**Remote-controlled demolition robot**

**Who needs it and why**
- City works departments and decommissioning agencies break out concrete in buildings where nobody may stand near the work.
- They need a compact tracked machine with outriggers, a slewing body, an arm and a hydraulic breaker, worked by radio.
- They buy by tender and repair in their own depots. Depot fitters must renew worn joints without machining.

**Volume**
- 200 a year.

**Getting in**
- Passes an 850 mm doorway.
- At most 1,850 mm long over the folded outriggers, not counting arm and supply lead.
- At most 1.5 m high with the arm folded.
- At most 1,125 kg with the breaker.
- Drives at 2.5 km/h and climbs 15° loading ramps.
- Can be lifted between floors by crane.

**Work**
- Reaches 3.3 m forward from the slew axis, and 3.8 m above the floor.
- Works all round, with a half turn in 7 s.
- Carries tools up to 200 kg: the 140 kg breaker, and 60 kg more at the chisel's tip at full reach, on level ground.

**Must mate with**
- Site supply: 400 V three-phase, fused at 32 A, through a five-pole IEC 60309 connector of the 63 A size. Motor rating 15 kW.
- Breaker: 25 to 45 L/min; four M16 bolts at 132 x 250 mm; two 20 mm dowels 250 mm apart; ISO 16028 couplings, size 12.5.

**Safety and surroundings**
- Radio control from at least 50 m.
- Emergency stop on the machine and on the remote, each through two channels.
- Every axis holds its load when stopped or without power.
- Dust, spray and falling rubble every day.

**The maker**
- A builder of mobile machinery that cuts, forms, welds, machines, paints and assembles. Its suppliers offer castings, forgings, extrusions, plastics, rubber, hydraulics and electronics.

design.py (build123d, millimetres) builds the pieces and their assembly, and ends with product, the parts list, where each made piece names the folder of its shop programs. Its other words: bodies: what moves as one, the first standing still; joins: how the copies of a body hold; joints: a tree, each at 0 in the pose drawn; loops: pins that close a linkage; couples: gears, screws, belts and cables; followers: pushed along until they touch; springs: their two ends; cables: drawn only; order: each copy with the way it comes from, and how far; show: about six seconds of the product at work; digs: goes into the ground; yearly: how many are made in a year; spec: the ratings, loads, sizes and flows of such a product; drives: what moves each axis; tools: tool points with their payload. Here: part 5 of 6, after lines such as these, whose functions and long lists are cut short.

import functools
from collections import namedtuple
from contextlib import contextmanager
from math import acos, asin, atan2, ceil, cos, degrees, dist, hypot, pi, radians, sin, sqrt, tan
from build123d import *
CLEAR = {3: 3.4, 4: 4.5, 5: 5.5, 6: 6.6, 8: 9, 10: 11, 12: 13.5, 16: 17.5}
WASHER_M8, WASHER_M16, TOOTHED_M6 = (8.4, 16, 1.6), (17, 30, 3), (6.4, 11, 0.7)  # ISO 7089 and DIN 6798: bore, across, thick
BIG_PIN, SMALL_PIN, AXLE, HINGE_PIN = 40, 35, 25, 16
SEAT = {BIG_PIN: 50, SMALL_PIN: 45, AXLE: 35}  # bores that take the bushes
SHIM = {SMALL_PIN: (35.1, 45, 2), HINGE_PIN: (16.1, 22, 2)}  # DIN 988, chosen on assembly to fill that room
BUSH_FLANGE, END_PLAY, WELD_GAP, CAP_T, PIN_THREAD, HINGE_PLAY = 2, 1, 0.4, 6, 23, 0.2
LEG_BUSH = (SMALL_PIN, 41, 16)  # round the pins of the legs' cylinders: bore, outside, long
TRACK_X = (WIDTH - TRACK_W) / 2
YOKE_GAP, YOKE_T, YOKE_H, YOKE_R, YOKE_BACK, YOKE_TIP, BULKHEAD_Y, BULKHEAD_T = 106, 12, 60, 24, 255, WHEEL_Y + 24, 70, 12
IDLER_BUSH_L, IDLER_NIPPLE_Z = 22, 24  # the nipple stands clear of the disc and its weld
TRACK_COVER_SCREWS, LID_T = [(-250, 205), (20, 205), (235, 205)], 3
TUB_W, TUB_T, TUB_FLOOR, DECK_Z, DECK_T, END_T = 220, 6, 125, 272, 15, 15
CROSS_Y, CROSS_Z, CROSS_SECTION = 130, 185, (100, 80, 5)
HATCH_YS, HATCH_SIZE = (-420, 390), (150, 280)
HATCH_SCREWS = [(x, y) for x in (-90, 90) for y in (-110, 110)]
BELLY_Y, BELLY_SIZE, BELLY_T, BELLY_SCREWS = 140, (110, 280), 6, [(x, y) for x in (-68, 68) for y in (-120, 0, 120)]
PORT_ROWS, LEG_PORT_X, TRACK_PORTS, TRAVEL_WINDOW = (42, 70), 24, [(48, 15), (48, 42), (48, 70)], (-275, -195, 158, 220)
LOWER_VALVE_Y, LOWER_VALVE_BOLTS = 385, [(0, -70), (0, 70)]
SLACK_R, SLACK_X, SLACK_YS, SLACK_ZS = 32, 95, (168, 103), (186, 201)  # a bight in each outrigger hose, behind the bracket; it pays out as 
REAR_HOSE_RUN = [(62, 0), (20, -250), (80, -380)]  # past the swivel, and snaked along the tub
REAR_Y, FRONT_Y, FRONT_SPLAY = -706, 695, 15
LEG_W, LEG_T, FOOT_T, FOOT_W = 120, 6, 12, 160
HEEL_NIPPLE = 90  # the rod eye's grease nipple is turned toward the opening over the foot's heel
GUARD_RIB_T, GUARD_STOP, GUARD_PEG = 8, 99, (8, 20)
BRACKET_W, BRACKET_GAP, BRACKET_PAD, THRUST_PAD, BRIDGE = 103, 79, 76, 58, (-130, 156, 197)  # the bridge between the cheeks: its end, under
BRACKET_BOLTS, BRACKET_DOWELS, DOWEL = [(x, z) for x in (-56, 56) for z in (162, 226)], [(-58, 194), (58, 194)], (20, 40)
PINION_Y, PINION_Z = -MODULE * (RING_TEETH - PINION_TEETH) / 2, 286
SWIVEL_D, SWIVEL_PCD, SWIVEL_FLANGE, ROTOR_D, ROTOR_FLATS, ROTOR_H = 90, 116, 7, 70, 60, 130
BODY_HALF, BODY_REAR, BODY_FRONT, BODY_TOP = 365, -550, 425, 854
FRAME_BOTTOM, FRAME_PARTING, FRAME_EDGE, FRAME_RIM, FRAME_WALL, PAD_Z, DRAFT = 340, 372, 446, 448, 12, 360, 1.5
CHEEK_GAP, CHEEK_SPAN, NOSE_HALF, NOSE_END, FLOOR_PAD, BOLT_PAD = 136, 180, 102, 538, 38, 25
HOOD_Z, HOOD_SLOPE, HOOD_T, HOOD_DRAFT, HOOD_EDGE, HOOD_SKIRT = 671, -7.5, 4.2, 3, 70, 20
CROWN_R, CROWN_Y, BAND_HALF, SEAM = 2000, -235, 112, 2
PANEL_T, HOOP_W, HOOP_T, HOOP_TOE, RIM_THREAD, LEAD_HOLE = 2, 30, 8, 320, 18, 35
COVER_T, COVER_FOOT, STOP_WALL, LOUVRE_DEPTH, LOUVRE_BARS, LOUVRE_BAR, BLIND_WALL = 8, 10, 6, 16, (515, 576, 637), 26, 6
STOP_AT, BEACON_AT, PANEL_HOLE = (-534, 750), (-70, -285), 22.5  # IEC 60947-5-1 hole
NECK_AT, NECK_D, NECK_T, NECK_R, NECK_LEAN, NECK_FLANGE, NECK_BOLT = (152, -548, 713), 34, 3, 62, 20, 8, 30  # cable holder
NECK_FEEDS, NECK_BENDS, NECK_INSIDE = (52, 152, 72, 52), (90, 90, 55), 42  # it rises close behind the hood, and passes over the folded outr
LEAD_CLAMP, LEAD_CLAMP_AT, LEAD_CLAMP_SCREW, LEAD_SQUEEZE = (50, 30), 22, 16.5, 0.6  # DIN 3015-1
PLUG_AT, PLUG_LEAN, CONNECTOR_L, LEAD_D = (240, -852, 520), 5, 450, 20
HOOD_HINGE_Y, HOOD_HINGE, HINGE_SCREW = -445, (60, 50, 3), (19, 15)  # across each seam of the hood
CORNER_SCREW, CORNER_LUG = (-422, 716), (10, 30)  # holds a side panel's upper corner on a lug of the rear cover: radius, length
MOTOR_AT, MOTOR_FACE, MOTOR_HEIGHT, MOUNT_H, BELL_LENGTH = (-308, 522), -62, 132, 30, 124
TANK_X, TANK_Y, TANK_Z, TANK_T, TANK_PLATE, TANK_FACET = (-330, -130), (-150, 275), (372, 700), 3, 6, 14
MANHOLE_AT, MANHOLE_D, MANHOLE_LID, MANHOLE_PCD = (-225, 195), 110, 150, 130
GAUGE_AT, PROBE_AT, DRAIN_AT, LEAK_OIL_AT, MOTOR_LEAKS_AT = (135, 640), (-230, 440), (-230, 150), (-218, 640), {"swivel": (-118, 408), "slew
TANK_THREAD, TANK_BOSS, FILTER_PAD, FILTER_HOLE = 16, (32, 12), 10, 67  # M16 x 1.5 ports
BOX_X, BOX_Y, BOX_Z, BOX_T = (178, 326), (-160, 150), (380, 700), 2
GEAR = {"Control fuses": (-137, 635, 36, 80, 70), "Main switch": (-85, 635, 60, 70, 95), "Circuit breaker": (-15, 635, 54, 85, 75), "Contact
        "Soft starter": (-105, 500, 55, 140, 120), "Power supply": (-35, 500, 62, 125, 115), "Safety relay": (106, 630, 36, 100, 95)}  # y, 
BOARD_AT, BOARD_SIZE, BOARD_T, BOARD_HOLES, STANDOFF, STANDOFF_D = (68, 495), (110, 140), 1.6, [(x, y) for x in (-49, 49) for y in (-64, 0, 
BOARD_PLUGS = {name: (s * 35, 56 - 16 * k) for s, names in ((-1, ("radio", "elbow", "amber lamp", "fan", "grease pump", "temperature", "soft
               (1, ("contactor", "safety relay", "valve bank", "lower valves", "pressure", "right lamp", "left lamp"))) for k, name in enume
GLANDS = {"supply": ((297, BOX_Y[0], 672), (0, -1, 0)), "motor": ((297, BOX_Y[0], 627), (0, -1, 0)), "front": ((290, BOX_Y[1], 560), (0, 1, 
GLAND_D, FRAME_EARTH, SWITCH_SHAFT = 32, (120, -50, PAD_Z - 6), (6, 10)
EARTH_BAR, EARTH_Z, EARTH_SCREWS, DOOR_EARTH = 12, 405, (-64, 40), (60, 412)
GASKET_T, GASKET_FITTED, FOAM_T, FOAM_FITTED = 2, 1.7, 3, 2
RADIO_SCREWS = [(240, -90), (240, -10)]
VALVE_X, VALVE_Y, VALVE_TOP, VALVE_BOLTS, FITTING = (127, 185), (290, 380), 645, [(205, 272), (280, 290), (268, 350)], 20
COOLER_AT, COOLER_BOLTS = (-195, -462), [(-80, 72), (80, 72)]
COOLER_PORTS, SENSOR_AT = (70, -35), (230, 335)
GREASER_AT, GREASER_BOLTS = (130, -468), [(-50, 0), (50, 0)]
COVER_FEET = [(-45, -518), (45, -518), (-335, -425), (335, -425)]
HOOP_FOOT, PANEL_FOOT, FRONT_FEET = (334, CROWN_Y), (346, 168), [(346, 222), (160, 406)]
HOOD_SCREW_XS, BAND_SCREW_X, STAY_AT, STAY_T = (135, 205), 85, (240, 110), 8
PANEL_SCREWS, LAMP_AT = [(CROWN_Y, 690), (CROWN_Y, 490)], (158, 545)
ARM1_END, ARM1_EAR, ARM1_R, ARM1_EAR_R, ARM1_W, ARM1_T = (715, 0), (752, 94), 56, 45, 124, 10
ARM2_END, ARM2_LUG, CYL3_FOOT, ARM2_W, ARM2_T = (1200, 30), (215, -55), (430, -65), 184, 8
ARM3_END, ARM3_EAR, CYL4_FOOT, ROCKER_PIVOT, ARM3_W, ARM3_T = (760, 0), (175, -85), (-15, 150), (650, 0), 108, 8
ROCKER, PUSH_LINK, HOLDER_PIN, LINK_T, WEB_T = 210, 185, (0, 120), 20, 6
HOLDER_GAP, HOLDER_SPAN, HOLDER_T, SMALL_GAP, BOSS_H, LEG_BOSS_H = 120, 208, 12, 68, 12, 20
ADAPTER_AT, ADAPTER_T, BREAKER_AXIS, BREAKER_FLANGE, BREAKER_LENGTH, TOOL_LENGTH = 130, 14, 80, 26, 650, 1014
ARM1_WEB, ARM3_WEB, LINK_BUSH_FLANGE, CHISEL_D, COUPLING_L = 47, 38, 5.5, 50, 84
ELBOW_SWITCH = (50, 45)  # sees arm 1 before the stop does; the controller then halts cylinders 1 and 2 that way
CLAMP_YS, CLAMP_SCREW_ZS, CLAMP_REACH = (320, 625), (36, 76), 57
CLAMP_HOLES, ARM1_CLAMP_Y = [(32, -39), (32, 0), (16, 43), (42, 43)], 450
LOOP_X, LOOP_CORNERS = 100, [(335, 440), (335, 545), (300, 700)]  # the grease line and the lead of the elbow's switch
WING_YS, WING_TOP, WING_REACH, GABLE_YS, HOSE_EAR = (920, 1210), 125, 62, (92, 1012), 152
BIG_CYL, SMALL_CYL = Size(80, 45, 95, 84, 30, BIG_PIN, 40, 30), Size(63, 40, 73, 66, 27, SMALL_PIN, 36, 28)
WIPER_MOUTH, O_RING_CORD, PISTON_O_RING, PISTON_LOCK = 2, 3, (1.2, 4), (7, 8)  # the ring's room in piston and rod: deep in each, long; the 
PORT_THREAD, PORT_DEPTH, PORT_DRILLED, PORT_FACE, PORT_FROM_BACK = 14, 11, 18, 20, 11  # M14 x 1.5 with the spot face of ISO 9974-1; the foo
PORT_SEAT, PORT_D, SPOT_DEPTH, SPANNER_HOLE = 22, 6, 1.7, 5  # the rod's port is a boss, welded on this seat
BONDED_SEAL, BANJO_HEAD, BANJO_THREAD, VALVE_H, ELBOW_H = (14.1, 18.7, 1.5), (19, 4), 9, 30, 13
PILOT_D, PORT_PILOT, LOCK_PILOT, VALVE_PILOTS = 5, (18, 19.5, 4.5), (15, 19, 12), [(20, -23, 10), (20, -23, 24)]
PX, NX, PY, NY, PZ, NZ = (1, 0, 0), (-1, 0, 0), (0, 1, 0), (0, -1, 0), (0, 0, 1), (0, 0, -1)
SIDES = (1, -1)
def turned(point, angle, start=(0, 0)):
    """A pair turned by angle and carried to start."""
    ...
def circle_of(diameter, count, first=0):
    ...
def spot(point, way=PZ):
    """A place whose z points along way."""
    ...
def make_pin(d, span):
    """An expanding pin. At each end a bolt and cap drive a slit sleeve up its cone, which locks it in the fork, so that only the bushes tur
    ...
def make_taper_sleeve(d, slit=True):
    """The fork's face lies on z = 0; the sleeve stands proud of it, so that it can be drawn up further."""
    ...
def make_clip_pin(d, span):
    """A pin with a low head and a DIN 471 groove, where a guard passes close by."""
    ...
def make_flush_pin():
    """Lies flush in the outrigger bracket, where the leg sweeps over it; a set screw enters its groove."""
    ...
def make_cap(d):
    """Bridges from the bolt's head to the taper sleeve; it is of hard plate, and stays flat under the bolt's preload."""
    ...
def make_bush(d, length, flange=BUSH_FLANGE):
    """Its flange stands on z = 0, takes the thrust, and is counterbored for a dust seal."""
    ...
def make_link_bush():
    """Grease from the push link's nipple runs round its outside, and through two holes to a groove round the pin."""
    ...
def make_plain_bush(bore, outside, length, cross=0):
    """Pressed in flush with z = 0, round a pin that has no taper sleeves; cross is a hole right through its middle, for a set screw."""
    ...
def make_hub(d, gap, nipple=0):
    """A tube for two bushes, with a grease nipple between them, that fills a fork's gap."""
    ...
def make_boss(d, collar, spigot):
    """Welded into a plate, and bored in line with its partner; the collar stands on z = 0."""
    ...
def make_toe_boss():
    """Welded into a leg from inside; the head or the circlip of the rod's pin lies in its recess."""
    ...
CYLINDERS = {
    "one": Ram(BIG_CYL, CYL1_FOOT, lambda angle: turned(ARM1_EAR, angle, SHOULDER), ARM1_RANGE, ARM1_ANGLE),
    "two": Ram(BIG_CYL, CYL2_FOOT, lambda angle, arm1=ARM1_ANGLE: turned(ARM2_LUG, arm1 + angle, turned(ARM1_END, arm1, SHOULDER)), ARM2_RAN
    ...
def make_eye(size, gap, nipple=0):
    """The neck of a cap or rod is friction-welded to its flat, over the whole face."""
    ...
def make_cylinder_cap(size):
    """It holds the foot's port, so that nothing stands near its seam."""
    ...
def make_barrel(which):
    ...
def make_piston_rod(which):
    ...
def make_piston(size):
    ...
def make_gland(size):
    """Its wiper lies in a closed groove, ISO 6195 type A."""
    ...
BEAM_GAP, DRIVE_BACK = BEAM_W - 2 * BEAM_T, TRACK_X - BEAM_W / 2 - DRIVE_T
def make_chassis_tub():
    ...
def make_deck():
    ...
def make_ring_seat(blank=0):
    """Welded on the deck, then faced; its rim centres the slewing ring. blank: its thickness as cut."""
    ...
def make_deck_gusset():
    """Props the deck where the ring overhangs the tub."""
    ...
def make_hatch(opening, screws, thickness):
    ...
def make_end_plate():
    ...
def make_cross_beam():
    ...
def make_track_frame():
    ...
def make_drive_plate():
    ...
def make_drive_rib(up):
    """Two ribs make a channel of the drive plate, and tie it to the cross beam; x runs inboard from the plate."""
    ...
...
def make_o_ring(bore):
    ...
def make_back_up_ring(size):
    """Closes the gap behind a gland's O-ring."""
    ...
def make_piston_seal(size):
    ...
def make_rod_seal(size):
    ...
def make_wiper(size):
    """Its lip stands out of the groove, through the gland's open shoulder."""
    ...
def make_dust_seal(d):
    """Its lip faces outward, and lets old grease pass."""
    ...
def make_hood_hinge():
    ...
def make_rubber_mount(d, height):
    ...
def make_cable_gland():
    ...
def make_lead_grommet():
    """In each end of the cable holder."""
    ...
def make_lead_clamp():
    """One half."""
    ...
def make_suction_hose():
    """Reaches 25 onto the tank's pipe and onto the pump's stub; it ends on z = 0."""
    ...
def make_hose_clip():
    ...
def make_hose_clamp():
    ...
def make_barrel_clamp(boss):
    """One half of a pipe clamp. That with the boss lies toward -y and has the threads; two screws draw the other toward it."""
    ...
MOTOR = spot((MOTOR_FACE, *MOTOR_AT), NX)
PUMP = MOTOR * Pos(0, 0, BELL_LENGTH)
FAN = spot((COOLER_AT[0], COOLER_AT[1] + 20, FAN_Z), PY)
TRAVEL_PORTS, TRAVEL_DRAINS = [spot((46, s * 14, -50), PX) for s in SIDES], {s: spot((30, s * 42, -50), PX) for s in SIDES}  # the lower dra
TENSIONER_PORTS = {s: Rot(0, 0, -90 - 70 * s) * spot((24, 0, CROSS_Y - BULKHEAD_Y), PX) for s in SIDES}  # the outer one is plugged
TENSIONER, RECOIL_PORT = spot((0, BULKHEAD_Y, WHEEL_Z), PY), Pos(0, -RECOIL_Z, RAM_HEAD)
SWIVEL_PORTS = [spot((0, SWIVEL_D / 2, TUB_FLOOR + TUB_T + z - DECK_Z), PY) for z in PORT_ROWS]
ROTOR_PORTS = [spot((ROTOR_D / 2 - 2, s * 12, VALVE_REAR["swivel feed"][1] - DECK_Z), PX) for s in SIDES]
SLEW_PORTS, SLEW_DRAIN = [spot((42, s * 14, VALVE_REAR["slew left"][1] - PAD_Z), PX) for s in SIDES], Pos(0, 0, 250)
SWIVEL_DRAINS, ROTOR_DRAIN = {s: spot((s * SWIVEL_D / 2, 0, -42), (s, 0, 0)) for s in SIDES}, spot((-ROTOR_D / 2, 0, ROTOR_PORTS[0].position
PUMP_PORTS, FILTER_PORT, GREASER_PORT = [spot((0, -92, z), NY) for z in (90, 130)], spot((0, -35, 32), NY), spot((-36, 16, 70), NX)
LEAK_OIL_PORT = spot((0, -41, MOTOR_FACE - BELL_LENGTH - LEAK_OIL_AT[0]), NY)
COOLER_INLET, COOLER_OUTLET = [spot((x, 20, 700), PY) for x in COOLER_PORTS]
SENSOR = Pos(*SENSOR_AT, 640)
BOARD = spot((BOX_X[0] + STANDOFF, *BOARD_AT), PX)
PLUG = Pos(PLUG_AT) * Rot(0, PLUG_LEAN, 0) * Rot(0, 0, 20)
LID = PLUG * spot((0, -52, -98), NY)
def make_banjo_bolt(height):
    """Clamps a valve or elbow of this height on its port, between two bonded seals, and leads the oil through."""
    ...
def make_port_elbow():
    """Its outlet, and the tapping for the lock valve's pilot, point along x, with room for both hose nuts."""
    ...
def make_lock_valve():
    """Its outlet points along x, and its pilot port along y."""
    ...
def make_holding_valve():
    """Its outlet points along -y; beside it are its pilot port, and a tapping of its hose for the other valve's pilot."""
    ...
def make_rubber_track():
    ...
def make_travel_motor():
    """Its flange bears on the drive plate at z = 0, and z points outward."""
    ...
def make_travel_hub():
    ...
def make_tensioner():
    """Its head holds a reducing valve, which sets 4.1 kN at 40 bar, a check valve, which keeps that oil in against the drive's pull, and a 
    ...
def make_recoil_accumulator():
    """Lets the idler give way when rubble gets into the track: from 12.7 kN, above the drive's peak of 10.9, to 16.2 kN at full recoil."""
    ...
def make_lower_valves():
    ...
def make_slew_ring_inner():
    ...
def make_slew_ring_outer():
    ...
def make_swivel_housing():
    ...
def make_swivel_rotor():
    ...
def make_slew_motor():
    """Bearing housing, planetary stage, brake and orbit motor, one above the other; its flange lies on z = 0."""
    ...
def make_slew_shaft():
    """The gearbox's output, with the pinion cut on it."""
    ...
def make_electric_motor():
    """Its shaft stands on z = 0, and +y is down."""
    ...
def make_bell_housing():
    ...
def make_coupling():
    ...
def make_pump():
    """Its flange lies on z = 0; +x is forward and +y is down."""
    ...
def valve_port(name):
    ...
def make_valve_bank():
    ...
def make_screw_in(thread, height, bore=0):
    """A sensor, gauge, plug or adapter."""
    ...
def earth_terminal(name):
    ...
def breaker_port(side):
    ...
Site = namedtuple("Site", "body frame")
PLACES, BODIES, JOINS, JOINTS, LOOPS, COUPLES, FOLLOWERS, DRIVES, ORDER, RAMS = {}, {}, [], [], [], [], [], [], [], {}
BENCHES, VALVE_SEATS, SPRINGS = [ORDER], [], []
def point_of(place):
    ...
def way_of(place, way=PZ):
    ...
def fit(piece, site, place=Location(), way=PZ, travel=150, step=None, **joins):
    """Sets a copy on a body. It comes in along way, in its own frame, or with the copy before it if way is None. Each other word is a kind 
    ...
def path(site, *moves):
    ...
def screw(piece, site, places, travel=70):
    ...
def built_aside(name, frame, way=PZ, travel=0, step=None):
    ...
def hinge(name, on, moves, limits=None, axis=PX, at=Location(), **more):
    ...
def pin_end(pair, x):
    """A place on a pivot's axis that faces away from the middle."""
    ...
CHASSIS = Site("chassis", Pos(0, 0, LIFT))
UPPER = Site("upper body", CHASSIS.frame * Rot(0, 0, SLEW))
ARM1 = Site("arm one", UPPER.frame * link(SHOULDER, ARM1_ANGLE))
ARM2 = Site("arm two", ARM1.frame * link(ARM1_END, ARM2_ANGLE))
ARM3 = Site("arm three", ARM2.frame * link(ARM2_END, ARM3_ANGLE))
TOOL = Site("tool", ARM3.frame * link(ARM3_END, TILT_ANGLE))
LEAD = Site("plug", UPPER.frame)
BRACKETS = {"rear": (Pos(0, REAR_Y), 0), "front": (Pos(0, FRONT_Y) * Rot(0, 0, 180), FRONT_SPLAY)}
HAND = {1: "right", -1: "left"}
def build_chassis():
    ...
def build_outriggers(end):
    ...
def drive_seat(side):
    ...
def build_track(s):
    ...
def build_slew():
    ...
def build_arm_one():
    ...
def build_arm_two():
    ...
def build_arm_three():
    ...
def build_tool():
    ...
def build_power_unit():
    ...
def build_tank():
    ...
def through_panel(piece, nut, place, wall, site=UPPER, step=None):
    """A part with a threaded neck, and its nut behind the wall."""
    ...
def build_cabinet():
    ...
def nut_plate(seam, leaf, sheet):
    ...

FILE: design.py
def build_covers():
    with built_aside("rear cover", UPPER.frame, NY, 200):
        fit("Rear cover", UPPER)
        fit("Stop plate", UPPER, STOP)
        through_panel("Stop button", "Panel nut M22", STOP * Pos(0, 0, 1.5), STOP_WALL + 1.5)
    screw("Bolt M8x25", UPPER, on_floor(COVER_FEET, FRAME_RIM + COVER_FOOT), 30)
    fit("Hood hoop", UPPER, Pos(0, CROWN_Y), step=path(UPPER, (0, 0, 130), (0, -200, 360)))
    for s in SIDES:
        fit("Bolt M8x20", UPPER, Pos(s * HOOP_FOOT[0], HOOP_FOOT[1], FRAME_RIM + HOOP_T), step=path(UPPER, (0, 0, 25), (0, 40, 0), (s * 100, 0, 0)))
        fit("Set screw M8x25", UPPER, Pos(s * PANEL_FOOT[0], PANEL_FOOT[1], FRAME_RIM + 9), travel=30)
        fit(f"Side panel {HAND[s]}", UPPER, Pos(s * BODY_HALF, 0), step=path(UPPER, (s * 20, 20, 0), (s * 130, 0, 0)))
        screw("Thumb screw", UPPER, [pin_end(p, s * BODY_HALF) for p in PANEL_SCREWS])
        screw("Button screw M6x10", UPPER, [pin_end(CORNER_SCREW, s * BODY_HALF)])
        with built_aside(f"{HAND[s]} front cover", UPPER.frame, (s, 1, 0), 100):
            fit(f"Front cover {HAND[s]}", UPPER)
            through_panel("Work lamp", "Panel nut M22", spot((s * LAMP_AT[0], BODY_FRONT, LAMP_AT[1]), PY), PANEL_T)
        screw("Button screw M8x16", UPPER, on_floor([(s * x, y) for x, y in FRONT_FEET], FRAME_RIM + PANEL_T), 20)
    with built_aside("hood band", UPPER.frame, (0, -1, 0.4), 200):
        band = fit("Hood band", UPPER, HOOD)
        for s in SIDES:
            nut_plate(s, -s, band)
        fit("Lamp gasket", UPPER, on_crown(*BEACON_AT))
        through_panel("Amber lamp", "Panel nut M22", on_crown(*BEACON_AT, -GASKET_FITTED), GASKET_FITTED + HOOD_T + 0.06)
    for s in SIDES:
        with built_aside(f"{HAND[s]} hood", UPPER.frame * HOOD, (s, 0, 1), 300):
            nut_plate(s, s, fit(f"Hood {HAND[s]}", UPPER, HOOD))
        for piece, height in (("Rubber washer", 0), ("Washer M8", GASKET_FITTED), ("Button screw M8x16", GASKET_FITTED + WASHER_M8[2])):
            screw(piece, UPPER, [place * Pos(0, 0, height) for place in (*hood_screws(s), on_crown(s * BAND_SCREW_X, CROWN_Y))], 20)
        fit("Hood hinge", UPPER, hood_seam(s), travel=30)
        screw("Button screw M6x16", UPPER, [hood_seam(s) * hinge_leaf(k) * place for k in SIDES for place in leaf_screws(HOOD_HINGE[2])], 30)
    last = neck_run()[0][-1]
    mouth = Pos(NECK_AT) * Plane(last @ 1, x_dir=Vector(PZ).cross(last % 1), z_dir=last % 1).location
    with built_aside("cable holder", UPPER.frame, NY, 100):
        tube = fit("Cable holder", UPPER, Pos(NECK_AT), NY, weld=fit("Holder flange", UPPER, NECK))
        fit("Clamp lug", UPPER, mouth, NY, 20, weld=tube)
        for end in (mouth, NECK * spot((0, 0, -NECK_INSIDE), NZ)):
            fit("Lead grommet", UPPER, end, travel=30, press=tube)
        for turn in (180, 0):
            fit("Lead clamp", UPPER, mouth * Rot(0, 0, turn), travel=40)
        screw("Cap screw M6x40", UPPER, [mouth * place for place in lead_clamp_screws(NECK_D / 2)])
    screw("Bolt M8x20", UPPER, [NECK * Pos(s * NECK_BOLT, 0, NECK_FLANGE) for s in SIDES])
    fit("Plug", LEAD, PLUG, NY)
    for piece, place in (("Connector collar", PLUG), ("Connector body", PLUG), ("Connector lid", LID), ("Lid centre", LID)):
        fit(piece, LEAD, place, None)
    # The plug hangs on its lead, which bends every way and drags it over the rear legs as the body slews
    hinge("plug on its lead", UPPER, LEAD, axis=PY, at=mouth * Pos(0, 0, LEAD_CLAMP_AT + LEAD_CLAMP[1] / 2), slack=True)


build_chassis()
build_outriggers("rear")
build_track(1)
build_track(-1)
build_outriggers("front")
build_slew()
build_arm_one()
build_arm_two()
build_arm_three()
build_tool()
build_power_unit()
build_tank()
build_cabinet()
build_covers()


# ================================================================ Hoses and wiring

CABLES, HOSE, WIRE, EARTH = [], "black rubber", "dark grey plastic", "green plastic"


def via(site, point, way):
    """A point on a line's route, and the way the line runs there."""
    return [site.body, point_of(site.frame * Pos(point)), way_of(site.frame, Vector(way).normalized())]


def out_of(site, port=Location(), stand=0):
    return via(Site(site.body, site.frame * port), (0, 0, stand), PZ)


def into(site, port=Location(), stand=0):
    return via(Site(site.body, site.frame * port), (0, 0, stand), NZ)


def route(site, radius, *corners):
    """Straight runs through corners, with a bend of this radius at each; the first and the last corner only give the way in and out."""
    stops, points = [], [Vector(corner) for corner in corners]
    for before, here, after in zip(points, points[1:], points[2:]):
        a, b = (here - before).normalized(), (after - here).normalized()
        leg = radius * tan(radians(a.get_angle(b)) / 2)
        stops += [via(site, here - a * leg, a), via(site, here + b * leg, b)]
    return stops


def lay(d, finish, *stops):
    CABLES.append({"d": d, "finish": finish, "through": [stop for stop, last in zip(stops, [None, *stops]) if not last or dist(stop[1], last[1]) > 2]})


def connect(d, finish, site, start, end, *corners, stand=0):
    """A line within one body, square out of one port and into another, with bends of three and a half diameters."""
    ends = [(port * Pos(0, 0, stand + lead)).position for port in (start, end) for lead in (0, 3.5 * d)]
    lay(d, finish, out_of(site, start, stand), *route(site, 3.5 * d, *ends[:2], *corners, *ends[:1:-1]), into(site, end, stand))


def hose(d, site, start, end, *corners):
    connect(d, HOSE, site, start, end, *corners, stand=FITTING)


def lower_port(end, x, z):
    return spot((x, LOWER_VALVE_Y + end * 90, TUB_FLOOR + TUB_T + z), (0, end, 0))


def lay_chassis_hoses():
    floor = TUB_FLOOR + TUB_T
    for z, port in zip(PORT_ROWS, SWIVEL_PORTS):
        lay(15, HOSE, out_of(CHASSIS, Pos(0, 0, DECK_Z) * port), into(CHASSIS, lower_port(-1, 0, z), FITTING))
    for s in SIDES:
        track, (*travel, (x, top)) = Pos(s * TRACK_X, 0), TRACK_PORTS
        for (x, z), port in zip(travel, TRAVEL_PORTS[::-s]):
            hose(12, CHASSIS, lower_port(-1, s * x, z), track * drive_seat(s) * port, (s * 85, 100, floor + z + 28), (s * 85, -215, floor + z + 30))
        hose(8, CHASSIS, lower_port(-1, s * x, top), track * TENSIONER * TENSIONER_PORTS[s], (s * 50, CROSS_Y, CROSS_Z + 15))
        start, end = Pos(0, 0, DECK_Z) * SWIVEL_DRAINS[s], track * drive_seat(s) * TRAVEL_DRAINS[s] * Pos(0, 0, FITTING)
        connect(8, HOSE, CHASSIS, start, end, (s * 80, -229, 214))  # leak oil
        for end, toward in (("rear", -1), ("front", 1)):
            *ports, barrel = RAMS[f"{end} {HAND[s]} cylinder"]
            bracket, out = Site(CHASSIS.body, CHASSIS.frame * BRACKETS[end][0]), -toward * s
            last_bends = ([], [via(barrel, (20, 42, 5), (0.15, 0, 1)), via(barrel, (32, 30, 105), (0.08, -0.08, 1)), via(barrel, (38, 25, 190), PZ)])
            for z, level, port, bends in zip(PORT_ROWS, SLACK_ZS, ports, last_bends):
                past_swivel = [via(CHASSIS, (s * x, y, floor + z), NY) for x, y in REAR_HOSE_RUN] * (toward < 0)
                (far, near), window = SLACK_YS, (out * 8, BRACKET_PAD - 18, level)
                bight = route(bracket, SLACK_R, (out * LEG_PORT_X, far + SLACK_R, floor + z), (out * LEG_PORT_X, far, floor + z), (out * SLACK_X, far, level), (out * SLACK_X, near, level),
                              (window[0], near, level), window)
                lay(10, HOSE, out_of(CHASSIS, lower_port(toward, s * LEG_PORT_X, z), FITTING), *past_swivel, *bight, via(bracket, window, NY), *bends, into(port))


def lay_pilot_hoses():
    for which, barrel, foot, rod in VALVE_SEATS:
        r, start, end = CYLINDERS[which].size.tube / 2, foot.position.Z, rod.position.Z
        if which == "leg":
            lay(PILOT_D, HOSE, out_of(barrel, foot * spot(LOCK_PILOT, PY)), via(barrel, (-33, 40, start + 4), (0, -0.5, 1)), via(barrel, (-31, 29, start + 50), PZ),
                via(barrel, (5, 42, (start + end) / 2 + 20), (0.5, 0, 1)), into(barrel, rod * spot(PORT_PILOT, PX)))
            continue
        for k, (near, far) in enumerate(zip(VALVE_PILOTS, VALVE_PILOTS[::-1])):
            near, far = foot * spot(near, NY), rod * spot(far, NY)
            side, top = (v / abs(v) for v in (far.position.X, near.position.Y))
            bend = (near * Pos(0, 0, r - 10)).position + Vector(0, -top * 24, 8)
            turn = [] if which == "four" else [via(barrel, bend, (0, -top, 0.6))]
            lay(PILOT_D, HOSE, out_of(barrel, near), *turn, via(barrel, (side * (r + 4 + 6 * k), far.position.Y, (start + end) / 2), PZ), into(barrel, far))


def lay_body_hoses():
    deck, cooler, slew_motor = Pos(0, 0, DECK_Z), Pos(*COOLER_AT), Pos(0, PINION_Y, PAD_Z)
    hose(20, UPPER, PUMP * PUMP_PORTS[0], valve_port("pump"), (-200, -270, 775), (-40, -200, 760), (125, -110, 640), (150, 0, 632))
    hose(10, UPPER, PUMP * PUMP_PORTS[1], valve_port("sense"), (-270, -250, 770), (-40, -170, 735), (120, -90, 620), (160, 20, 562))
    hose(20, UPPER, valve_port("return"), cooler * COOLER_INLET, (140, -60, 595), (60, -200, 700), (-110, -260, 705))
    hose(20, UPPER, cooler * COOLER_OUTLET, FILTER * FILTER_PORT)
    start, end = PUMP * LEAK_OIL_PORT, TANK_PORTS["pump"][1] * ON_BOSS
    lay(12, HOSE, out_of(UPPER, start, FITTING), *route(UPPER, 45, start.position, (LEAK_OIL_AT[0], MOTOR_AT[0], LEAK_OIL_AT[1]), end.position), into(UPPER, end, FITTING))
    start, end = slew_motor * SLEW_DRAIN, TANK_PORTS["slew"][1] * ON_BOSS
    lay(8, HOSE, out_of(UPPER, start, FITTING), *route(UPPER, 30, start.position, (0, *MOTOR_LEAKS_AT["slew"]), end.position), into(UPPER, end, FITTING))
    connect(8, HOSE, UPPER, deck * ROTOR_DRAIN, TANK_PORTS["swivel"][1] * ON_BOSS * Pos(0, 0, FITTING))
    for name, port in zip(("swivel feed", "swivel return"), ROTOR_PORTS):
        start, end = valve_port(name).position, (deck * port).position
        lay(15, HOSE, out_of(UPPER, valve_port(name), FITTING), *route(UPPER, 70, start, (start.X, end.Y, end.Z), end), into(UPPER, deck * port))
    for name, port in zip(("slew left", "slew right"), SLEW_PORTS):
        start, end = valve_port(name).position, (slew_motor * port).position
        lay(14, HOSE, out_of(UPPER, valve_port(name), FITTING), *route(UPPER, 55, start, (start.X, end.Y, end.Z), end), into(UPPER, slew_motor * port, FITTING))
    bends = {"one foot": [via(UPPER, (122, 70, 570), (-0.1, -1, -0.4))], "one rod": [via(UPPER, (104, 50, 630), (-0.15, -1, 0.4))],
             "two foot": [via(UPPER, (126, 434, 760), (-0.2, 1, 0)), via(UPPER, (108, 504, 660), NZ)],
             "two rod": [via(UPPER, (142, 435, 790), (0.1, 1, 0)), via(UPPER, (140, 535, 670), (-0.1, 0, -1)), via(UPPER, (98, 470, 598), (-0.45, -1, 0)), via(RAMS["cylinder 2"][2], (67, 0, 230), PZ)]}
    for (name, stops), port in zip(bends.items(), RAMS["cylinder 1"][:2] + RAMS["cylinder 2"][:2]):
        lay(14, HOSE, out_of(UPPER, valve_port(name), FITTING), *stops, into(port))


def up_the_arm(side, hole):
    """Through one hole of each clamp, and round the elbow's pin."""
    x, z = CLAMP_HOLES[hole]
    elbow = via(ARM2, (side * (ARM2_W / 2 + 28 + x * (0.8 if side > 0 else 0.4)), *turned((0, z * 0.6 + 6), 42)), (0, *turned((1, 0), 42)))
    return [*[via(ARM1, (side * (ARM1_W / 2 + x), ARM1_CLAMP_Y + end, z), PY) for end in (-18, 18)], elbow,
            via(ARM2, (side * (ARM2_W / 2 + x), CLAMP_YS[0] - 18, CLAMP_Z + z), PY), via(ARM2, (side * (ARM2_W / 2 + x), CLAMP_YS[1] + 18, CLAMP_Z + z), PY)]


def past_the_shoulder(side):
    """The corners of a service loop: the line rises beside arm 1's pin, so that its free length is the same wherever the arm stands."""
    return [(side * LOOP_X, *pair) for pair in LOOP_CORNERS]


def lay_arm_hoses():
    # Hanging loops are measured from the body as the arm stands, and move with the link that they hang from
    from_two, from_three, from_tool = (Site(site.body, UPPER.frame) for site in (ARM2, ARM3, TOOL))
    under_wing = lambda side: [via(ARM2, (side * x, y, WING_TOP - 26), PY) for x, y in ((144, 725), (134, WING_YS[0]), (134, WING_YS[1]))]
    to_breaker = lambda side: [via(TOOL, (side * (HOSE_EAR + 4), ADAPTER_AT, BREAKER_AXIS), (-0.23 * side, 1, 0)), into(TOOL, breaker_port(side), COUPLING_L)]
    bank = lambda name: out_of(UPPER, valve_port(name), FITTING)

    def with_slack(name):
        return [bank(name), via(UPPER, valve_port(name).position + Vector(0, -92, 126), (-0.05, -1, -0.15))]

    def to_the_left(name, cross, x, rise):
        start = valve_port(name).position
        return [bank(name), *route(UPPER, 70, start, (start.X, cross, start.Z), (x, cross, start.Z), (x, rise, start.Z), (x, rise, 560), (x, 0, 860))]

    foot, rod, barrel = RAMS["cylinder 4"]
    for name, hole, k, ending in (("four foot", 1, 0, [via(barrel, (70, 78, 260), NX), via(barrel, (0, 66, 180), (0, -0.15, -1)), into(foot)]), ("four rod", 0, 1, [via(barrel, (80, 58, 215), (-0.5, -0.35, 1)), into(rod)])):
        loop = [via(from_two, (180 + 20 * k, 490 + 30 * k, 1575 - 35 * k), (0.5, 0.3, -0.8)), via(from_two, (215 + 10 * k, 420 + 30 * k, 1420), (0, -0.4, -1)), via(from_two, (175, 480 + 20 * k, 1315 + 25 * k), (-0.4, 1, 0)),
                via(from_two, (130 + 20 * k, 660 + 30 * k, 1520), (0, 0.4, 1)), via(from_three, (135 + 20 * k, 860 + 30 * k, 1790 + 30 * k), (0, 1, 0.2))]
        lay(14, HOSE, *with_slack(name), *up_the_arm(1, hole), *loop, *ending)
    foot, rod, barrel = RAMS["cylinder 3"]
    lay(14, HOSE, *to_the_left("three foot", 0, -110, 335), *up_the_arm(-1, 0), via(ARM2, (-124, 720, -70), NZ), via(barrel, (-115, 62, 170), NZ), into(foot))
    lay(14, HOSE, *to_the_left("three rod", 0, -110, 265), *up_the_arm(-1, 1), via(ARM2, (-150, 760, -70), NZ), via(barrel, (-145, 100, 240), NZ), via(barrel, (-105, 50, 160), (0.7, -0.7, 0)), via(barrel, (-58, 8, 250), PZ), into(rod))
    for side, start, xs in ((1, with_slack("tool feed"), (172, 175, 175)), (-1, to_the_left("tool return", -22, -118, 240), (-150, -140, -125))):
        arch = [via(from_three, (xs[0], 930, 1985), (0, 1, -0.2)), via(from_three, (xs[1], 1075, 1750), NZ), via(from_three, (xs[2], 1110, 1450), (0, 0.4, -1))]
        lay(19, HOSE, *start, *up_the_arm(side, 3), *under_wing(side), *arch, *to_breaker(side))
    outlet = Pos(*GREASER_AT, PAD_Z) * GREASER_PORT
    lay(9, HOSE, out_of(UPPER, outlet, FITTING), *route(UPPER, 35, outlet.position, (36, -460, 430), (36, -460, 725), (140, -150, 725), (LOOP_X, -40, 660), (LOOP_X, 20, LOOP_CORNERS[0][1]), *past_the_shoulder(1)), *up_the_arm(1, 2),
        via(ARM2, (142, 712, 122), (0.3, 1, 0)), via(from_two, (150, 600, 1790), (0.4, 1, 0)), via(from_three, (200, 720, 1610), (0, 0.8, -1)), via(from_three, (215, 1060, 1410), (0.2, 1, -1)), via(from_tool, (285, 1160, 1220), (0, 0.3, -1)),
        via(TOOL, (HOSE_EAR + 6, ADAPTER_AT - 4, BREAKER_AXIS - 16), PY), into(TOOL, breaker_port(1) * Pos(0, -40, 0)))


def through_gland(name, inward=False, offset=(0, 0)):
    place = spot(*GLANDS[name]) * Pos(*offset)
    return [into(UPPER, place, 26), into(UPPER, place, -10)] if inward else [out_of(UPPER, place, -10), out_of(UPPER, place, 26)]

def lay_mains():
    holder, back = Site(UPPER.body, UPPER.frame * Pos(NECK_AT)), Pos(BOX_X[0] + BOX_T, 0)
    edges = neck_run()[0][::-1]
    clamped = via(holder, edges[0] @ 1 + edges[0] % 1 * (LEAD_CLAMP_AT + LEAD_CLAMP[1] / 2), -(edges[0] % 1))
    inside = [via(holder, edge @ t, -(edge % t)) for edge in edges for t in (1, 0.75, 0.5, 0.25)]
    lay(LEAD_D, "grey rubber", out_of(LEAD, PLUG), via(UPPER, (*PLUG_AT[:2], 850), PZ), clamped, *inside, via(holder, (0, NECK_INSIDE + 6, 0), PY), *through_gland("supply", inward=True))
    lay(17, HOSE, *through_gland("motor"), into(UPPER, MOTOR * spot((30, -145, -190), NZ)))
    supply, motor = (spot(*GLANDS[name]) * spot((0, 0, -10), NZ) for name in ("supply", "motor"))
    for pole, finish in zip((-1, 0, 1), ("brown plastic", "black plastic", "grey plastic")):
        end = lambda unit, row: back * gear_terminal(unit, pole, row)
        connect(4.5, finish, UPPER, supply * Pos(5 * pole, 0), end("Main switch", 1))
        for a, b, row in (("Main switch", "Circuit breaker", -1), ("Circuit breaker", "Contactor", 1)):
            connect(4.5, finish, UPPER, end(a, row), end(b, row), (end(a, row).position + end(b, row).position) / 2 + Vector(34, 0, 5 * pole))
        connect(4.5, finish, UPPER, end("Contactor", -1), end("Soft starter", 1), (305 + 5 * pole, -30, 575))
        connect(4.5, finish, UPPER, end("Soft starter", -1), motor * Pos(5 * pole, 0), (312, -100 + 5 * pole, 470), (312, -100 + 5 * pole, 600))
    connect(4.5, EARTH, UPPER, supply * Pos(0, 5), earth_terminal("supply"), (318, -128, 640), (318, -128, 418), (260, -50, EARTH_Z))
    connect(4.5, EARTH, UPPER, motor * Pos(0, 5), earth_terminal("motor"), (310, -122, 590), (310, -122, 420), (270, -36, EARTH_Z))
    y, z, _, high, _ = GEAR["Soft starter"]
    connect(3, WIRE, UPPER, motor * Pos(0, -5), Pos(255, y - 20, z + high / 2))  # the motor's thermistors
    for pole in (-1, 1):
        end = lambda unit, row: back * gear_terminal(unit, pole, row)
        connect(3, "black plastic", UPPER, end("Circuit breaker", 1), end("Control fuses", 1), (238, -50, 686 + 2 * pole), (235, -115, 686 + 2 * pole))
        connect(3, "black plastic", UPPER, end("Control fuses", -1), end("Power supply", 1), (236, -115, 584 + 2 * pole), (282, -62, 580 + 2 * pole))
    connect(3, EARTH, UPPER, back * gear_terminal("Power supply", 0, 1), earth_terminal("power supply"), (304, -28, 540), (304, -5, EARTH_Z))
    connect(3, EARTH, UPPER, back * gear_terminal("Power supply", 1, -1), earth_terminal("0 V"), (276, -19, EARTH_Z))
    connect(3, EARTH, UPPER, spot((215, y + 20, z - high / 2), NZ), earth_terminal("soft starter"), (222, 0, 418))
    connect(4.5, EARTH, UPPER, DOOR_STUD * Pos(0, 0, 16), earth_terminal("door"), (280, 95, 415), (245, 30, EARTH_Z))
    connect(4.5, EARTH, UPPER, EARTH_SEATS[0] * Pos(0, 0, 4), Pos(FRAME_EARTH) * Pos(0, 0, 6), (125, -55, 400))


def lay_wiring():
    back = Pos(BOX_X[0] + BOX_T, 0)
    relay = {name: back * gear_terminal("Safety relay", *at) for name, at in (("stop button", (-1, 1)), ("radio stop", (1, 1)), ("feedback", (-1, -1)), ("board", (1, -1)))}
    plug = lambda name: relay.get(name) or BOARD * Pos(*BOARD_PLUGS[name], BOARD_T)
    y, z, _, high, _ = GEAR["Contactor"]
    connect(6, WIRE, UPPER, plug("safety relay"), relay["board"], (268, 110, 540))
    connect(3, WIRE, UPPER, spot((245, y + 20, z - high / 2), NZ), relay["feedback"], (262, 84, 568))
    connect(5, WIRE, UPPER, back * gear_terminal("Power supply", 0, -1), plug("supply"), (285, 20, 440))
    connect(4, WIRE, UPPER, plug("soft starter"), spot((250, GEAR["Soft starter"][0], GEAR["Soft starter"][1] - GEAR["Soft starter"][3] / 2), NZ), (250, 15, 415))
    connect(4, WIRE, UPPER, plug("contactor"), spot((230, GEAR["Contactor"][0] + 15, GEAR["Contactor"][1] - GEAR["Contactor"][3] / 2), NZ))
    across_front = [(200, 200, 460), (152, 170, 404), (152, 22, 407)]
    loads = {
        "roof": {"radio": [spot((RADIO_SCREWS[1][0], RADIO_SCREWS[1][1] + 15, BOX_Z[1] + 22), PY), (270, 60, 748)],
                 "radio stop": [spot((RADIO_SCREWS[1][0] + 15, RADIO_SCREWS[1][1] + 15, BOX_Z[1] + 22), PY), (280, 55, 748)],
                 "stop button": [STOP * spot((0, 0, -40.5), NZ), (290, -130, 750), (0, -420, 755)],
                 "amber lamp": [on_crown(*BEACON_AT, -GASKET_FITTED) * spot((0, 0, -14), NZ), (285, -130, 755), (0, -280, 800)],
                 "fan": [FAN * Pos(0, 0, 38), (280, -130, 750), (-100, -390, 735), (-180, -380, 660)],
                 "grease pump": [spot((GREASER_AT[0] + 36, GREASER_AT[1], PAD_Z + 70), PX), (295, -130, 745), (200, -400, 735), (190, -470, 640)]},
        "front": {"valve bank": [spot((250, SENSOR_AT[1], 588), PX), (290, 260, 575)],
                  "pressure": [SENSOR * Pos(0, 0, 30), (270, 250, 600), (250, 290, 690)],
                  "right lamp": [spot((LAMP_AT[0], BODY_FRONT - 12, LAMP_AT[1]), NY), (280, 340, 550), (240, 392, 545)],
                  "lower valves": [Pos(0, 0, DECK_Z + ROTOR_H), *across_front, (50, 22, 425)],
                  "temperature": [TANK_PORTS["probe"][1] * ON_BOSS * Pos(0, 0, 30), *across_front, (-115, 22, 407), (-115, 334, 385)],
                  "left lamp": [spot((-LAMP_AT[0], BODY_FRONT - 12, LAMP_AT[1]), NY), *across_front, (-121, 22, 407), (-121, 360, 385), (-150, 375, 520)]}}
    for gland, runs in loads.items():
        for (name, (load, *corners)), offset in zip(runs.items(), circle_of(12, len(runs))):
            start, bore = plug(name).position, spot(*GLANDS[gland]) * Pos(*offset)
            ahead = [(bore * Pos(0, 0, start.Z - BOX_Z[1])).position] if name in relay else [(290, start.Y - 8, start.Z - 2), (bore * Pos(0, 0, -36)).position]
            connect(5, WIRE, UPPER, plug(name), load, *ahead, (bore * Pos(0, 0, 48)).position, *corners)
    start, bore = plug("elbow").position, spot(*GLANDS["front"])
    in_the_body = route(UPPER, 18, start, (290, start.Y, start.Z), *[(bore * Pos(0, 0, z)).position for z in (-36, 48)], *across_front, (-LOOP_X, 22, 407), *past_the_shoulder(-1))
    lay(5, WIRE, out_of(UPPER, plug("elbow")), *in_the_body, *up_the_arm(-1, 2)[:3], into(ARM2, spot((-ARM2_W / 2 - 16, ELBOW_SWITCH[0] - 6, ELBOW_SWITCH[1]), NY)))
    connect(5, WIRE, CHASSIS, spot((0, SWIVEL_D / 2, 240), PY), spot((0, LOWER_VALVE_Y - 40, TUB_FLOOR + TUB_T + 85)))


def lay_spare_cord():
    """A spare cord, connected to nothing; its hank is tied to the supply lead at the holder's mouth."""
    stops, y = [], -868
    for k in range(5):
        x, spread = 250 + 6 * k, y - 12 + 6 * k
        stops += [via(UPPER, (x + 14, y - 12, 900), (-0.4, 0, 1)), via(UPPER, (x, y - 12, 950), (-0.15, 0, 1)), via(UPPER, (x + 8, spread, 1045), PZ), via(UPPER, (x - 18, spread, 1083 - k), NX),
                  via(UPPER, (x - 44, spread, 1045), NZ), via(UPPER, (x, y, 950), (0.25, 0, -1)), via(UPPER, (x + 14 + 3 * k, y, 848 - 20 * k), (0.1, 0, -1)),
                  via(UPPER, (x + 38 + 5 * k, y - 6, 818 - 21 * k), PX), via(UPPER, (x + 62 + 7 * k, y - 12, 846 - 14 * k), (-0.2, 0, 1))]
    lay(6, "#e2571e plastic", *stops)
    for centre, z, radius in (((262, y - 6), 950, 21), ((262, y + 6), 862, 42)):
        lay(6, HOSE, *[via(UPPER, (*turned((radius, 0), angle, centre), z), (*turned((0, 1), angle), 0)) for angle in (0, 90, 180, 270, 355)])


lay_chassis_hoses()
lay_pilot_hoses()
lay_body_hoses()
lay_arm_hoses()
lay_mains()
lay_wiring()
lay_spare_cord()


def copies(piece, shape):
    return [place * shape for place in PLACES[piece]]


if __name__ == "__main__":
    assembly = Compound(children=[
        *copies("Chassis tub", make_chassis_tub()),  # Chassis tub
        *copies("Deck", make_deck()),  # Deck
        *copies("Ring seat", make_ring_seat()),  # Ring seat
        *copies("Deck gusset", make_deck_gusset()),  # Deck gusset
        *copies("End plate", make_end_plate()),  # End plate
        *copies("Cross beam", make_cross_beam()),  # Cross beam
        *copies("Track frame", make_track_frame()),  # Track frame
        *copies("Bulkhead", make_bulkhead()),  # Bulkhead
        *copies("Drive plate", make_drive_plate()),  # Drive plate
        *copies("Upper drive rib", make_drive_rib(1)),  # Upper drive rib
        *copies("Lower drive rib", make_drive_rib(-1)),  # Lower drive rib
        *copies("Yoke", make_yoke()),  # Yoke
        *copies("Leg", make_leg()),  # Leg
        *copies("Leg belly", make_leg_belly()),  # Leg belly
        *copies("Leg cap", make_leg_cap()),  # Leg cap
        *copies("Foot", make_foot()),  # Foot
        *copies("Guard rib", make_guard_rib()),  # Guard rib
        *copies("Guard hinge", make_guard_hinge()),  # Guard hinge
        *copies("Guard spring", make_guard_spring()),  # Guard spring
        *copies("Hatch", make_hatch(HATCH_SIZE, HATCH_SCREWS, LID_T)),  # Hatch
        *copies("Belly plate", make_hatch(BELLY_SIZE, BELLY_SCREWS, BELLY_T)),  # Belly plate
        *copies("Track cover", make_track_cover()),  # Track cover
        *copies("Leg guard", make_leg_guard()),  # Leg guard
        *copies("Sprocket", make_sprocket()),  # Sprocket
        *copies("Idler", make_idler()),  # Idler
        *copies("Idler hub", make_idler_hub()),  # Idler hub
        *copies("Idler slide", make_idler_slide()),  # Idler slide
        *copies("Roller", make_roller()),  # Roller
        *copies("Idler axle", make_axle(YOKE_GAP)),  # Idler axle
        *copies("Roller axle", make_axle(BEAM_GAP)),  # Roller axle
        *copies("Rear bracket", make_bracket(0)),  # Rear bracket
        *copies("Front bracket", make_bracket(FRONT_SPLAY)),  # Front bracket
        *copies("Hinge plate", make_hinge_plate()),  # Hinge plate
        *copies("Pin 40x180", make_pin(BIG_PIN, CHEEK_SPAN)),  # Pin 40x180
        *copies("Pin 40x148", make_pin(BIG_PIN, ARM1_W + 2 * BOSS_H)),  # Pin 40x148
        *copies("Pin 40x208", make_pin(BIG_PIN, ARM2_W + 2 * BOSS_H)),  # Pin 40x208
        *copies("Pin 35x208", make_pin(SMALL_PIN, ARM2_W + 2 * BOSS_H)),  # Pin 35x208
        *copies("Pin 35x132", make_pin(SMALL_PIN, ARM3_W + 2 * BOSS_H)),  # Pin 35x132
        *copies("Pin 35x160", make_pin(SMALL_PIN, HOLDER_GAP + 2 * LINK_T)),  # Pin 35x160
        *copies("Leg rod pin", make_clip_pin(SMALL_PIN, TOE_SPAN)),  # Leg rod pin
        *copies("Guard pin", make_clip_pin(HINGE_PIN, BRACKET_W)),  # Guard pin
        *copies("Flush pin", make_flush_pin()),  # Flush pin
        *copies("Taper sleeve 40", make_taper_sleeve(BIG_PIN)),  # Taper sleeve 40
        *copies("Taper sleeve 35", make_taper_sleeve(SMALL_PIN)),  # Taper sleeve 35
        *copies("Pin cap 40", make_cap(BIG_PIN)),  # Pin cap 40
        *copies("Pin cap 35", make_cap(SMALL_PIN)),  # Pin cap 35
        *copies("Bush 40", make_bush(BIG_PIN, 42)),  # Bush 40
        *copies("Bush 35", make_bush(SMALL_PIN, 27)),  # Bush 35
        *copies("Bush 25", make_bush(AXLE, 30)),  # Bush 25
        *copies("Idler bush", make_bush(AXLE, IDLER_BUSH_L)),  # Idler bush
        *copies("Link bush", make_link_bush()),  # Link bush
        *copies("Leg bush", make_plain_bush(*LEG_BUSH, CLEAR[6])),  # Leg bush
        *copies("Hub 40x136", make_hub(BIG_PIN, CHEEK_GAP)),  # Hub 40x136
        *copies("Hub 40x168", make_hub(BIG_PIN, ARM2_GAP)),  # Hub 40x168
        *copies("Hub 40x120", make_hub(BIG_PIN, HOLDER_GAP)),  # Hub 40x120
        *copies("Hub 35x120", make_hub(SMALL_PIN, HOLDER_GAP)),  # Hub 35x120
        *copies("Fork boss", make_boss(BIG_PIN, BOSS_H, ARM2_T)),  # Fork boss
        *copies("Arm one boss", make_boss(BIG_PIN, BOSS_H, ARM1_T)),  # Arm one boss
        *copies("Lug boss", make_boss(BIG_PIN, BOSS_H, (ARM2_W - ARM1_W) / 2 + ARM1_T)),  # Lug boss
        *copies("Anchor boss", make_boss(SMALL_PIN, BOSS_H, (ARM2_W - SMALL_GAP) / 2)),  # Anchor boss
        *copies("Ear boss", make_boss(SMALL_PIN, BOSS_H, (ARM3_W - SMALL_GAP) / 2)),  # Ear boss
        *copies("Holder boss", make_boss(BIG_PIN, (HOLDER_SPAN - HOLDER_GAP) / 2 - HOLDER_T, HOLDER_T)),  # Holder boss
        *copies("Leg boss", make_boss(SMALL_PIN, LEG_BOSS_H, LEG_T)),  # Leg boss
        *copies("Toe boss", make_toe_boss()),  # Toe boss
        *copies("Barrel one", make_barrel("one")),  # Barrel one
        *copies("Piston rod one", make_piston_rod("one")),  # Piston rod one
        *copies("Barrel two", make_barrel("two")),  # Barrel two
        *copies("Piston rod two", make_piston_rod("two")),  # Piston rod two
        *copies("Barrel three", make_barrel("three")),  # Barrel three
        *copies("Piston rod three", make_piston_rod("three")),  # Piston rod three
        *copies("Barrel four", make_barrel("four")),  # Barrel four
        *copies("Piston rod four", make_piston_rod("four")),  # Piston rod four
        *copies("Barrel leg", make_barrel("leg")),  # Barrel leg
        *copies("Piston rod leg", make_piston_rod("leg")),  # Piston rod leg
        *copies("Cylinder cap 80", make_cylinder_cap(BIG_CYL)),  # Cylinder cap 80
        *copies("Gland 80", make_gland(BIG_CYL)),  # Gland 80
        *copies("Piston 80", make_piston(BIG_CYL)),  # Piston 80
        *copies("Cylinder cap 63", make_cylinder_cap(SMALL_CYL)),  # Cylinder cap 63
        *copies("Gland 63", make_gland(SMALL_CYL)),  # Gland 63
        *copies("Piston 63", make_piston(SMALL_CYL)),  # Piston 63
        *copies("Eye 40x136", make_eye(BIG_CYL, CHEEK_GAP)),  # Eye 40x136
        *copies("Eye 40x104", make_eye(BIG_CYL, ARM1_W - 2 * ARM1_T)),  # Eye 40x104
        *copies("Eye 35x68", make_eye(SMALL_CYL, SMALL_GAP)),  # Eye 35x68
        *copies("Leg rod eye", make_eye(SMALL_CYL, SMALL_GAP, HEEL_NIPPLE)),  # Leg rod eye
        *copies("Guard block", make_guard_block()),  # Guard block
        *copies("Rod guard", make_rod_guard()),  # Rod guard
        *copies("Tilt guard", make_tilt_guard()),  # Tilt guard
        *copies("Arm one side", make_arm_one_side()),  # Arm one side
        *copies("Arm two", make_arm_two()),  # Arm two
        *copies("Arm two floor", make_arm_two_floor()),  # Arm two floor
        *copies("Arm three side", make_arm_three_side()),  # Arm three side
        *copies("Rocker", make_rocker()),  # Rocker
        *copies("Push link", make_push_link()),  # Push link
        *copies("Arm one web", make_web(ARM1_W - 2 * ARM1_T, ARM1_END[0], WEB_T)),  # Arm one web
        *copies("Arm three web", make_arm_three_web()),  # Arm three web
        *copies("Arm two gable", make_gable(arch=True)),  # Arm two gable
        *copies("Arm two front gable", make_gable(arch=False)),  # Arm two front gable
        *copies("Cross plate", make_cross_plate()),  # Cross plate
        *copies("Rod lug", make_pin_lug(BIG_PIN, ARM2_LUG)),  # Rod lug
        *copies("Anchor lug", make_pin_lug(SMALL_PIN, CYL3_FOOT)),  # Anchor lug
        *copies("Elbow stop", make_elbow_stop()),  # Elbow stop
        *copies("Stop rib", make_stop_rib()),  # Stop rib
        *copies("Holder cheek", make_holder_cheek()),  # Holder cheek
        *copies("Holder bridge", make_holder_bridge()),  # Holder bridge
        *copies("Adapter plate", make_adapter_plate()),  # Adapter plate
        *copies("Hose wing right", make_hose_wing(1)),  # Hose wing right
        *copies("Hood right", make_hood_half(1)),  # Hood right
        *copies("Side panel right", make_side_panel(1)),  # Side panel right
        *copies("Front cover right", make_front_cover(1)),  # Front cover right
        *copies("Hose wing left", make_hose_wing(-1)),  # Hose wing left
        *copies("Hood left", make_hood_half(-1)),  # Hood left
        *copies("Side panel left", make_side_panel(-1)),  # Side panel left
        *copies("Front cover left", make_front_cover(-1)),  # Front cover left
        *copies("Hood band", make_hood_band()),  # Hood band
        *copies("Main frame", make_main_frame()),  # Main frame
        *copies("Rear cover", make_rear_cover()),  # Rear cover
        *copies("Hood hoop", make_hood_hoop()),  # Hood hoop
        *copies("Nut plate", make_nut_plate()),  # Nut plate
        *copies("Hood stay", make_hood_stay()),  # Hood stay
        *copies("Cable holder", make_cable_holder()),  # Cable holder
        *copies("Holder flange", make_holder_flange()),  # Holder flange
        *copies("Clamp lug", make_clamp_lug()),  # Clamp lug
        *copies("Swivel stop", make_swivel_stop()),  # Swivel stop
        *copies("Tank shell", make_tank_shell()),  # Tank shell
        *copies("Tank top", make_tank_top()),  # Tank top
        *copies("Cleaning cover", make_cleaning_cover(TANK_PLATE)),  # Cleaning cover
        *copies("Tank foot", make_tank_foot()),  # Tank foot
        *copies("Suction pipe", make_suction_pipe()),  # Suction pipe
        *copies("Tank boss", make_washer(TANK_THREAD, *TANK_BOSS)),  # Tank boss
        *copies("Filter pad", make_filter_seat(FILTER_PAD, 8)),  # Filter pad
        *copies("Tank rear", make_tank_end(False)),  # Tank rear
        *copies("Tank front", make_tank_end(True)),  # Tank front
        *copies("Tank baffle", make_tank_baffle()),  # Tank baffle
        *copies("Cabinet", make_cabinet()),  # Cabinet
        *copies("Cabinet floor", make_cabinet_end(False)),  # Cabinet floor
        *copies("Cabinet roof", make_cabinet_end(True)),  # Cabinet roof
        *copies("Cabinet lip", make_cabinet_lip()),  # Cabinet lip
        *copies("Cabinet door", make_cabinet_door()),  # Cabinet door
        *copies("Door gasket", make_door_gasket()),  # Door gasket
        *copies("Controller board", make_controller_board()),  # Controller board
        *copies("Bolt M8x20", make_bolt(8, 20)),  # Bolt M8x20
        *copies("Bolt M8x25", make_bolt(8, 25)),  # Bolt M8x25
        *copies("Bolt M10x20", make_bolt(10, 20)),  # Bolt M10x20
        *copies("Bolt M10x25", make_bolt(10, 25)),  # Bolt M10x25
        *copies("Bolt M12x25", make_bolt(12, 25)),  # Bolt M12x25
        *copies("Bolt M12x45", make_bolt(12, 45)),  # Bolt M12x45
        *copies("Bolt M16x45", make_bolt(16, 45)),  # Bolt M16x45
        *copies("Bolt M16x70", make_bolt(16, 70)),  # Bolt M16x70
        *copies("Cap screw M6x40", make_cap_screw(6, 40)),  # Cap screw M6x40
        *copies("Cap screw M8x65", make_cap_screw(8, 65)),  # Cap screw M8x65
        *copies("Cap screw M10x30", make_cap_screw(10, 30)),  # Cap screw M10x30
        *copies("Cap screw M12x35", make_cap_screw(12, 35)),  # Cap screw M12x35
        *copies("Cap screw M12x60", make_cap_screw(12, 60)),  # Cap screw M12x60
        *copies("Button screw M3x6", make_button_screw(3, 6)),  # Button screw M3x6
        *copies("Button screw M4x10", make_button_screw(4, 10)),  # Button screw M4x10
        *copies("Button screw M5x10", make_button_screw(5, 10)),  # Button screw M5x10
        *copies("Button screw M6x10", make_button_screw(6, 10)),  # Button screw M6x10
        *copies("Button screw M6x16", make_button_screw(6, 16)),  # Button screw M6x16
        *copies("Button screw M6x25", make_button_screw(6, 25)),  # Button screw M6x25
        *copies("Button screw M8x12", make_button_screw(8, 12)),  # Button screw M8x12
        *copies("Button screw M8x16", make_button_screw(8, 16)),  # Button screw M8x16
        *copies("Lock nut M8", make_lock_nut(8)),  # Lock nut M8
        *copies("Lock nut M10", make_lock_nut(10)),  # Lock nut M10
        *copies("Lock nut M16", make_lock_nut(16)),  # Lock nut M16
        *copies("Nut M6", make_nut(6)),  # Nut M6
        *copies("Nut M12", make_nut(12)),  # Nut M12
        *copies("Washer M8", make_washer(*WASHER_M8)),  # Washer M8
        *copies("Washer M16", make_washer(*WASHER_M16)),  # Washer M16
        *copies("Toothed washer", make_washer(*TOOTHED_M6)),  # Toothed washer
        *copies("Rubber washer", make_washer(*WASHER_M8[:2], GASKET_T)),  # Rubber washer
        *copies("Lamp gasket", make_washer(PANEL_HOLE, 34, GASKET_T)),  # Lamp gasket
        *copies("Lead grommet", make_lead_grommet()),  # Lead grommet
        *copies("Lead clamp", make_lead_clamp()),  # Lead clamp
        *copies("Clinch nut", make_clinch_nut()),  # Clinch nut
        *copies("Dowel", make_dowel(*DOWEL)),  # Dowel
        *copies("Guard peg", make_dowel(*GUARD_PEG)),  # Guard peg
        *copies("Sealing washer", make_washer(TANK_THREAD + 0.5, 24, GASKET_T)),  # Sealing washer
        *copies("Filter gasket", make_filter_seat(GASKET_T, CLEAR[8])),  # Filter gasket
        *copies("Cover gasket", make_cleaning_cover(GASKET_T, MANHOLE_D)),  # Cover gasket
        *copies("Suction hose", make_suction_hose()),  # Suction hose
        *copies("Hose clip", make_hose_clip()),  # Hose clip
        *copies("Set screw M6x16", make_set_screw(6, 16)),  # Set screw M6x16
        *copies("Set screw M6x8", make_set_screw(6, PISTON_LOCK[1])),  # Set screw M6x8
        *copies("Set screw M8x25", make_set_screw(8, 25)),  # Set screw M8x25
        *copies("Thumb screw", make_thumb_screw()),  # Thumb screw
        *copies("Hood hinge", make_hood_hinge()),  # Hood hinge
        *copies("Standoff", make_standoff()),  # Standoff
        *copies("Stud M6", make_stud()),  # Stud M6
        *copies("Panel nut M12", make_panel_nut(12)),  # Panel nut M12
        *copies("Panel nut M22", make_panel_nut(22)),  # Panel nut M22
        *copies("Panel nut M32", make_panel_nut(32)),  # Panel nut M32
        *copies("Circlip 35", make_circlip(SMALL_PIN)),  # Circlip 35
        *copies("Circlip 16", make_circlip(HINGE_PIN)),  # Circlip 16
        *copies("Shim 35", make_washer(*SHIM[SMALL_PIN])),  # Shim 35
        *copies("Shim 16", make_washer(*SHIM[HINGE_PIN])),  # Shim 16
        *copies("Grease nipple", make_grease_nipple()),  # Grease nipple
        *copies("Dust seal 40", make_dust_seal(BIG_PIN)),  # Dust seal 40
        *copies("Dust seal 35", make_dust_seal(SMALL_PIN)),  # Dust seal 35
        *copies("Dust seal 25", make_dust_seal(AXLE)),  # Dust seal 25
        *copies("O-ring 45x3", make_o_ring(SEAT[SMALL_PIN])),  # O-ring 45x3
        *copies("O-ring 75x3", make_o_ring(BIG_CYL.bore - 5)),  # O-ring 75x3
        *copies("Back-up ring 80", make_back_up_ring(BIG_CYL)),  # Back-up ring 80

        *copies("O-ring 27.5x3", make_o_ring(BIG_CYL.piston_thread - 2.5)),  # O-ring 27.5x3
        *copies("Piston seal 80", make_piston_seal(BIG_CYL)),  # Piston seal 80
        *copies("Rod seal 45", make_rod_seal(BIG_CYL)),  # Rod seal 45
        *copies("Wiper 45", make_wiper(BIG_CYL)),  # Wiper 45
        *copies("O-ring 58x3", make_o_ring(SMALL_CYL.bore - 5)),  # O-ring 58x3
        *copies("Back-up ring 63", make_back_up_ring(SMALL_CYL)),  # Back-up ring 63
        *copies("O-ring 24.5x3", make_o_ring(SMALL_CYL.piston_thread - 2.5)),  # O-ring 24.5x3
        *copies("Piston seal 63", make_piston_seal(SMALL_CYL)),  # Piston seal 63
        *copies("Rod seal 40", make_rod_seal(SMALL_CYL)),  # Rod seal 40
        *copies("Wiper 40", make_wiper(SMALL_CYL)),  # Wiper 40
        *copies("Motor mount", make_rubber_mount(10, MOUNT_H)),  # Motor mount
        *copies("Cabinet mount", make_rubber_mount(8, BOX_Z[0] - PAD_Z)),  # Cabinet mount
        *copies("Cable gland", make_cable_gland()),  # Cable gland
        *copies("Hose clamp", make_hose_clamp()),  # Hose clamp
        *copies("Barrel clamp", make_barrel_clamp(boss=True)),  # Barrel clamp
        *copies("Barrel strap", make_barrel_clamp(boss=False)),  # Barrel strap
        *copies("Port boss", make_washer(PORT_THREAD, PORT_SEAT - WELD_GAP, PORT_DEPTH)),  # Port boss
        *copies("Port elbow", make_port_elbow()),  # Port elbow
        *copies("Holding valve", make_holding_valve()),  # Holding valve
        *copies("Lock valve", make_lock_valve()),  # Lock valve
        *copies("Banjo bolt M14x42", make_banjo_bolt(VALVE_H)),  # Banjo bolt M14x42
        *copies("Banjo bolt M14x25", make_banjo_bolt(ELBOW_H)),  # Banjo bolt M14x25
        *copies("Bonded seal", make_washer(*BONDED_SEAL)),  # Bonded seal
        *copies("Rubber track", make_rubber_track()),  # Rubber track
        *copies("Travel motor", make_travel_motor()),  # Travel motor
        *copies("Travel hub", make_travel_hub()),  # Travel hub
        *copies("Recoil accumulator", make_recoil_accumulator()),  # Recoil accumulator
        *copies("Tensioner", make_tensioner()),  # Tensioner
        *copies("Lower valves", make_lower_valves()),  # Lower valves
        *copies("Slew ring inner", make_slew_ring_inner()),  # Slew ring inner
        *copies("Slew ring outer", make_slew_ring_outer()),  # Slew ring outer
        *copies("Swivel housing", make_swivel_housing()),  # Swivel housing
        *copies("Swivel rotor", make_swivel_rotor()),  # Swivel rotor
        *copies("Slew motor", make_slew_motor()),  # Slew motor
        *copies("Slew motor shaft", make_slew_shaft()),  # Slew motor shaft
        *copies("Electric motor", make_electric_motor()),  # Electric motor
        *copies("Coupling", make_coupling()),  # Coupling
        *copies("Bell housing", make_bell_housing()),  # Bell housing
        *copies("Pump", make_pump()),  # Pump
        *copies("Valve bank", make_valve_bank()),  # Valve bank
        *copies("Pressure sensor", make_screw_in(12, 30)),  # Pressure sensor
        *copies("Temperature sensor", make_screw_in(TANK_THREAD, 30)),  # Temperature sensor
        *copies("Level gauge", make_screw_in(TANK_THREAD, 12)),  # Level gauge
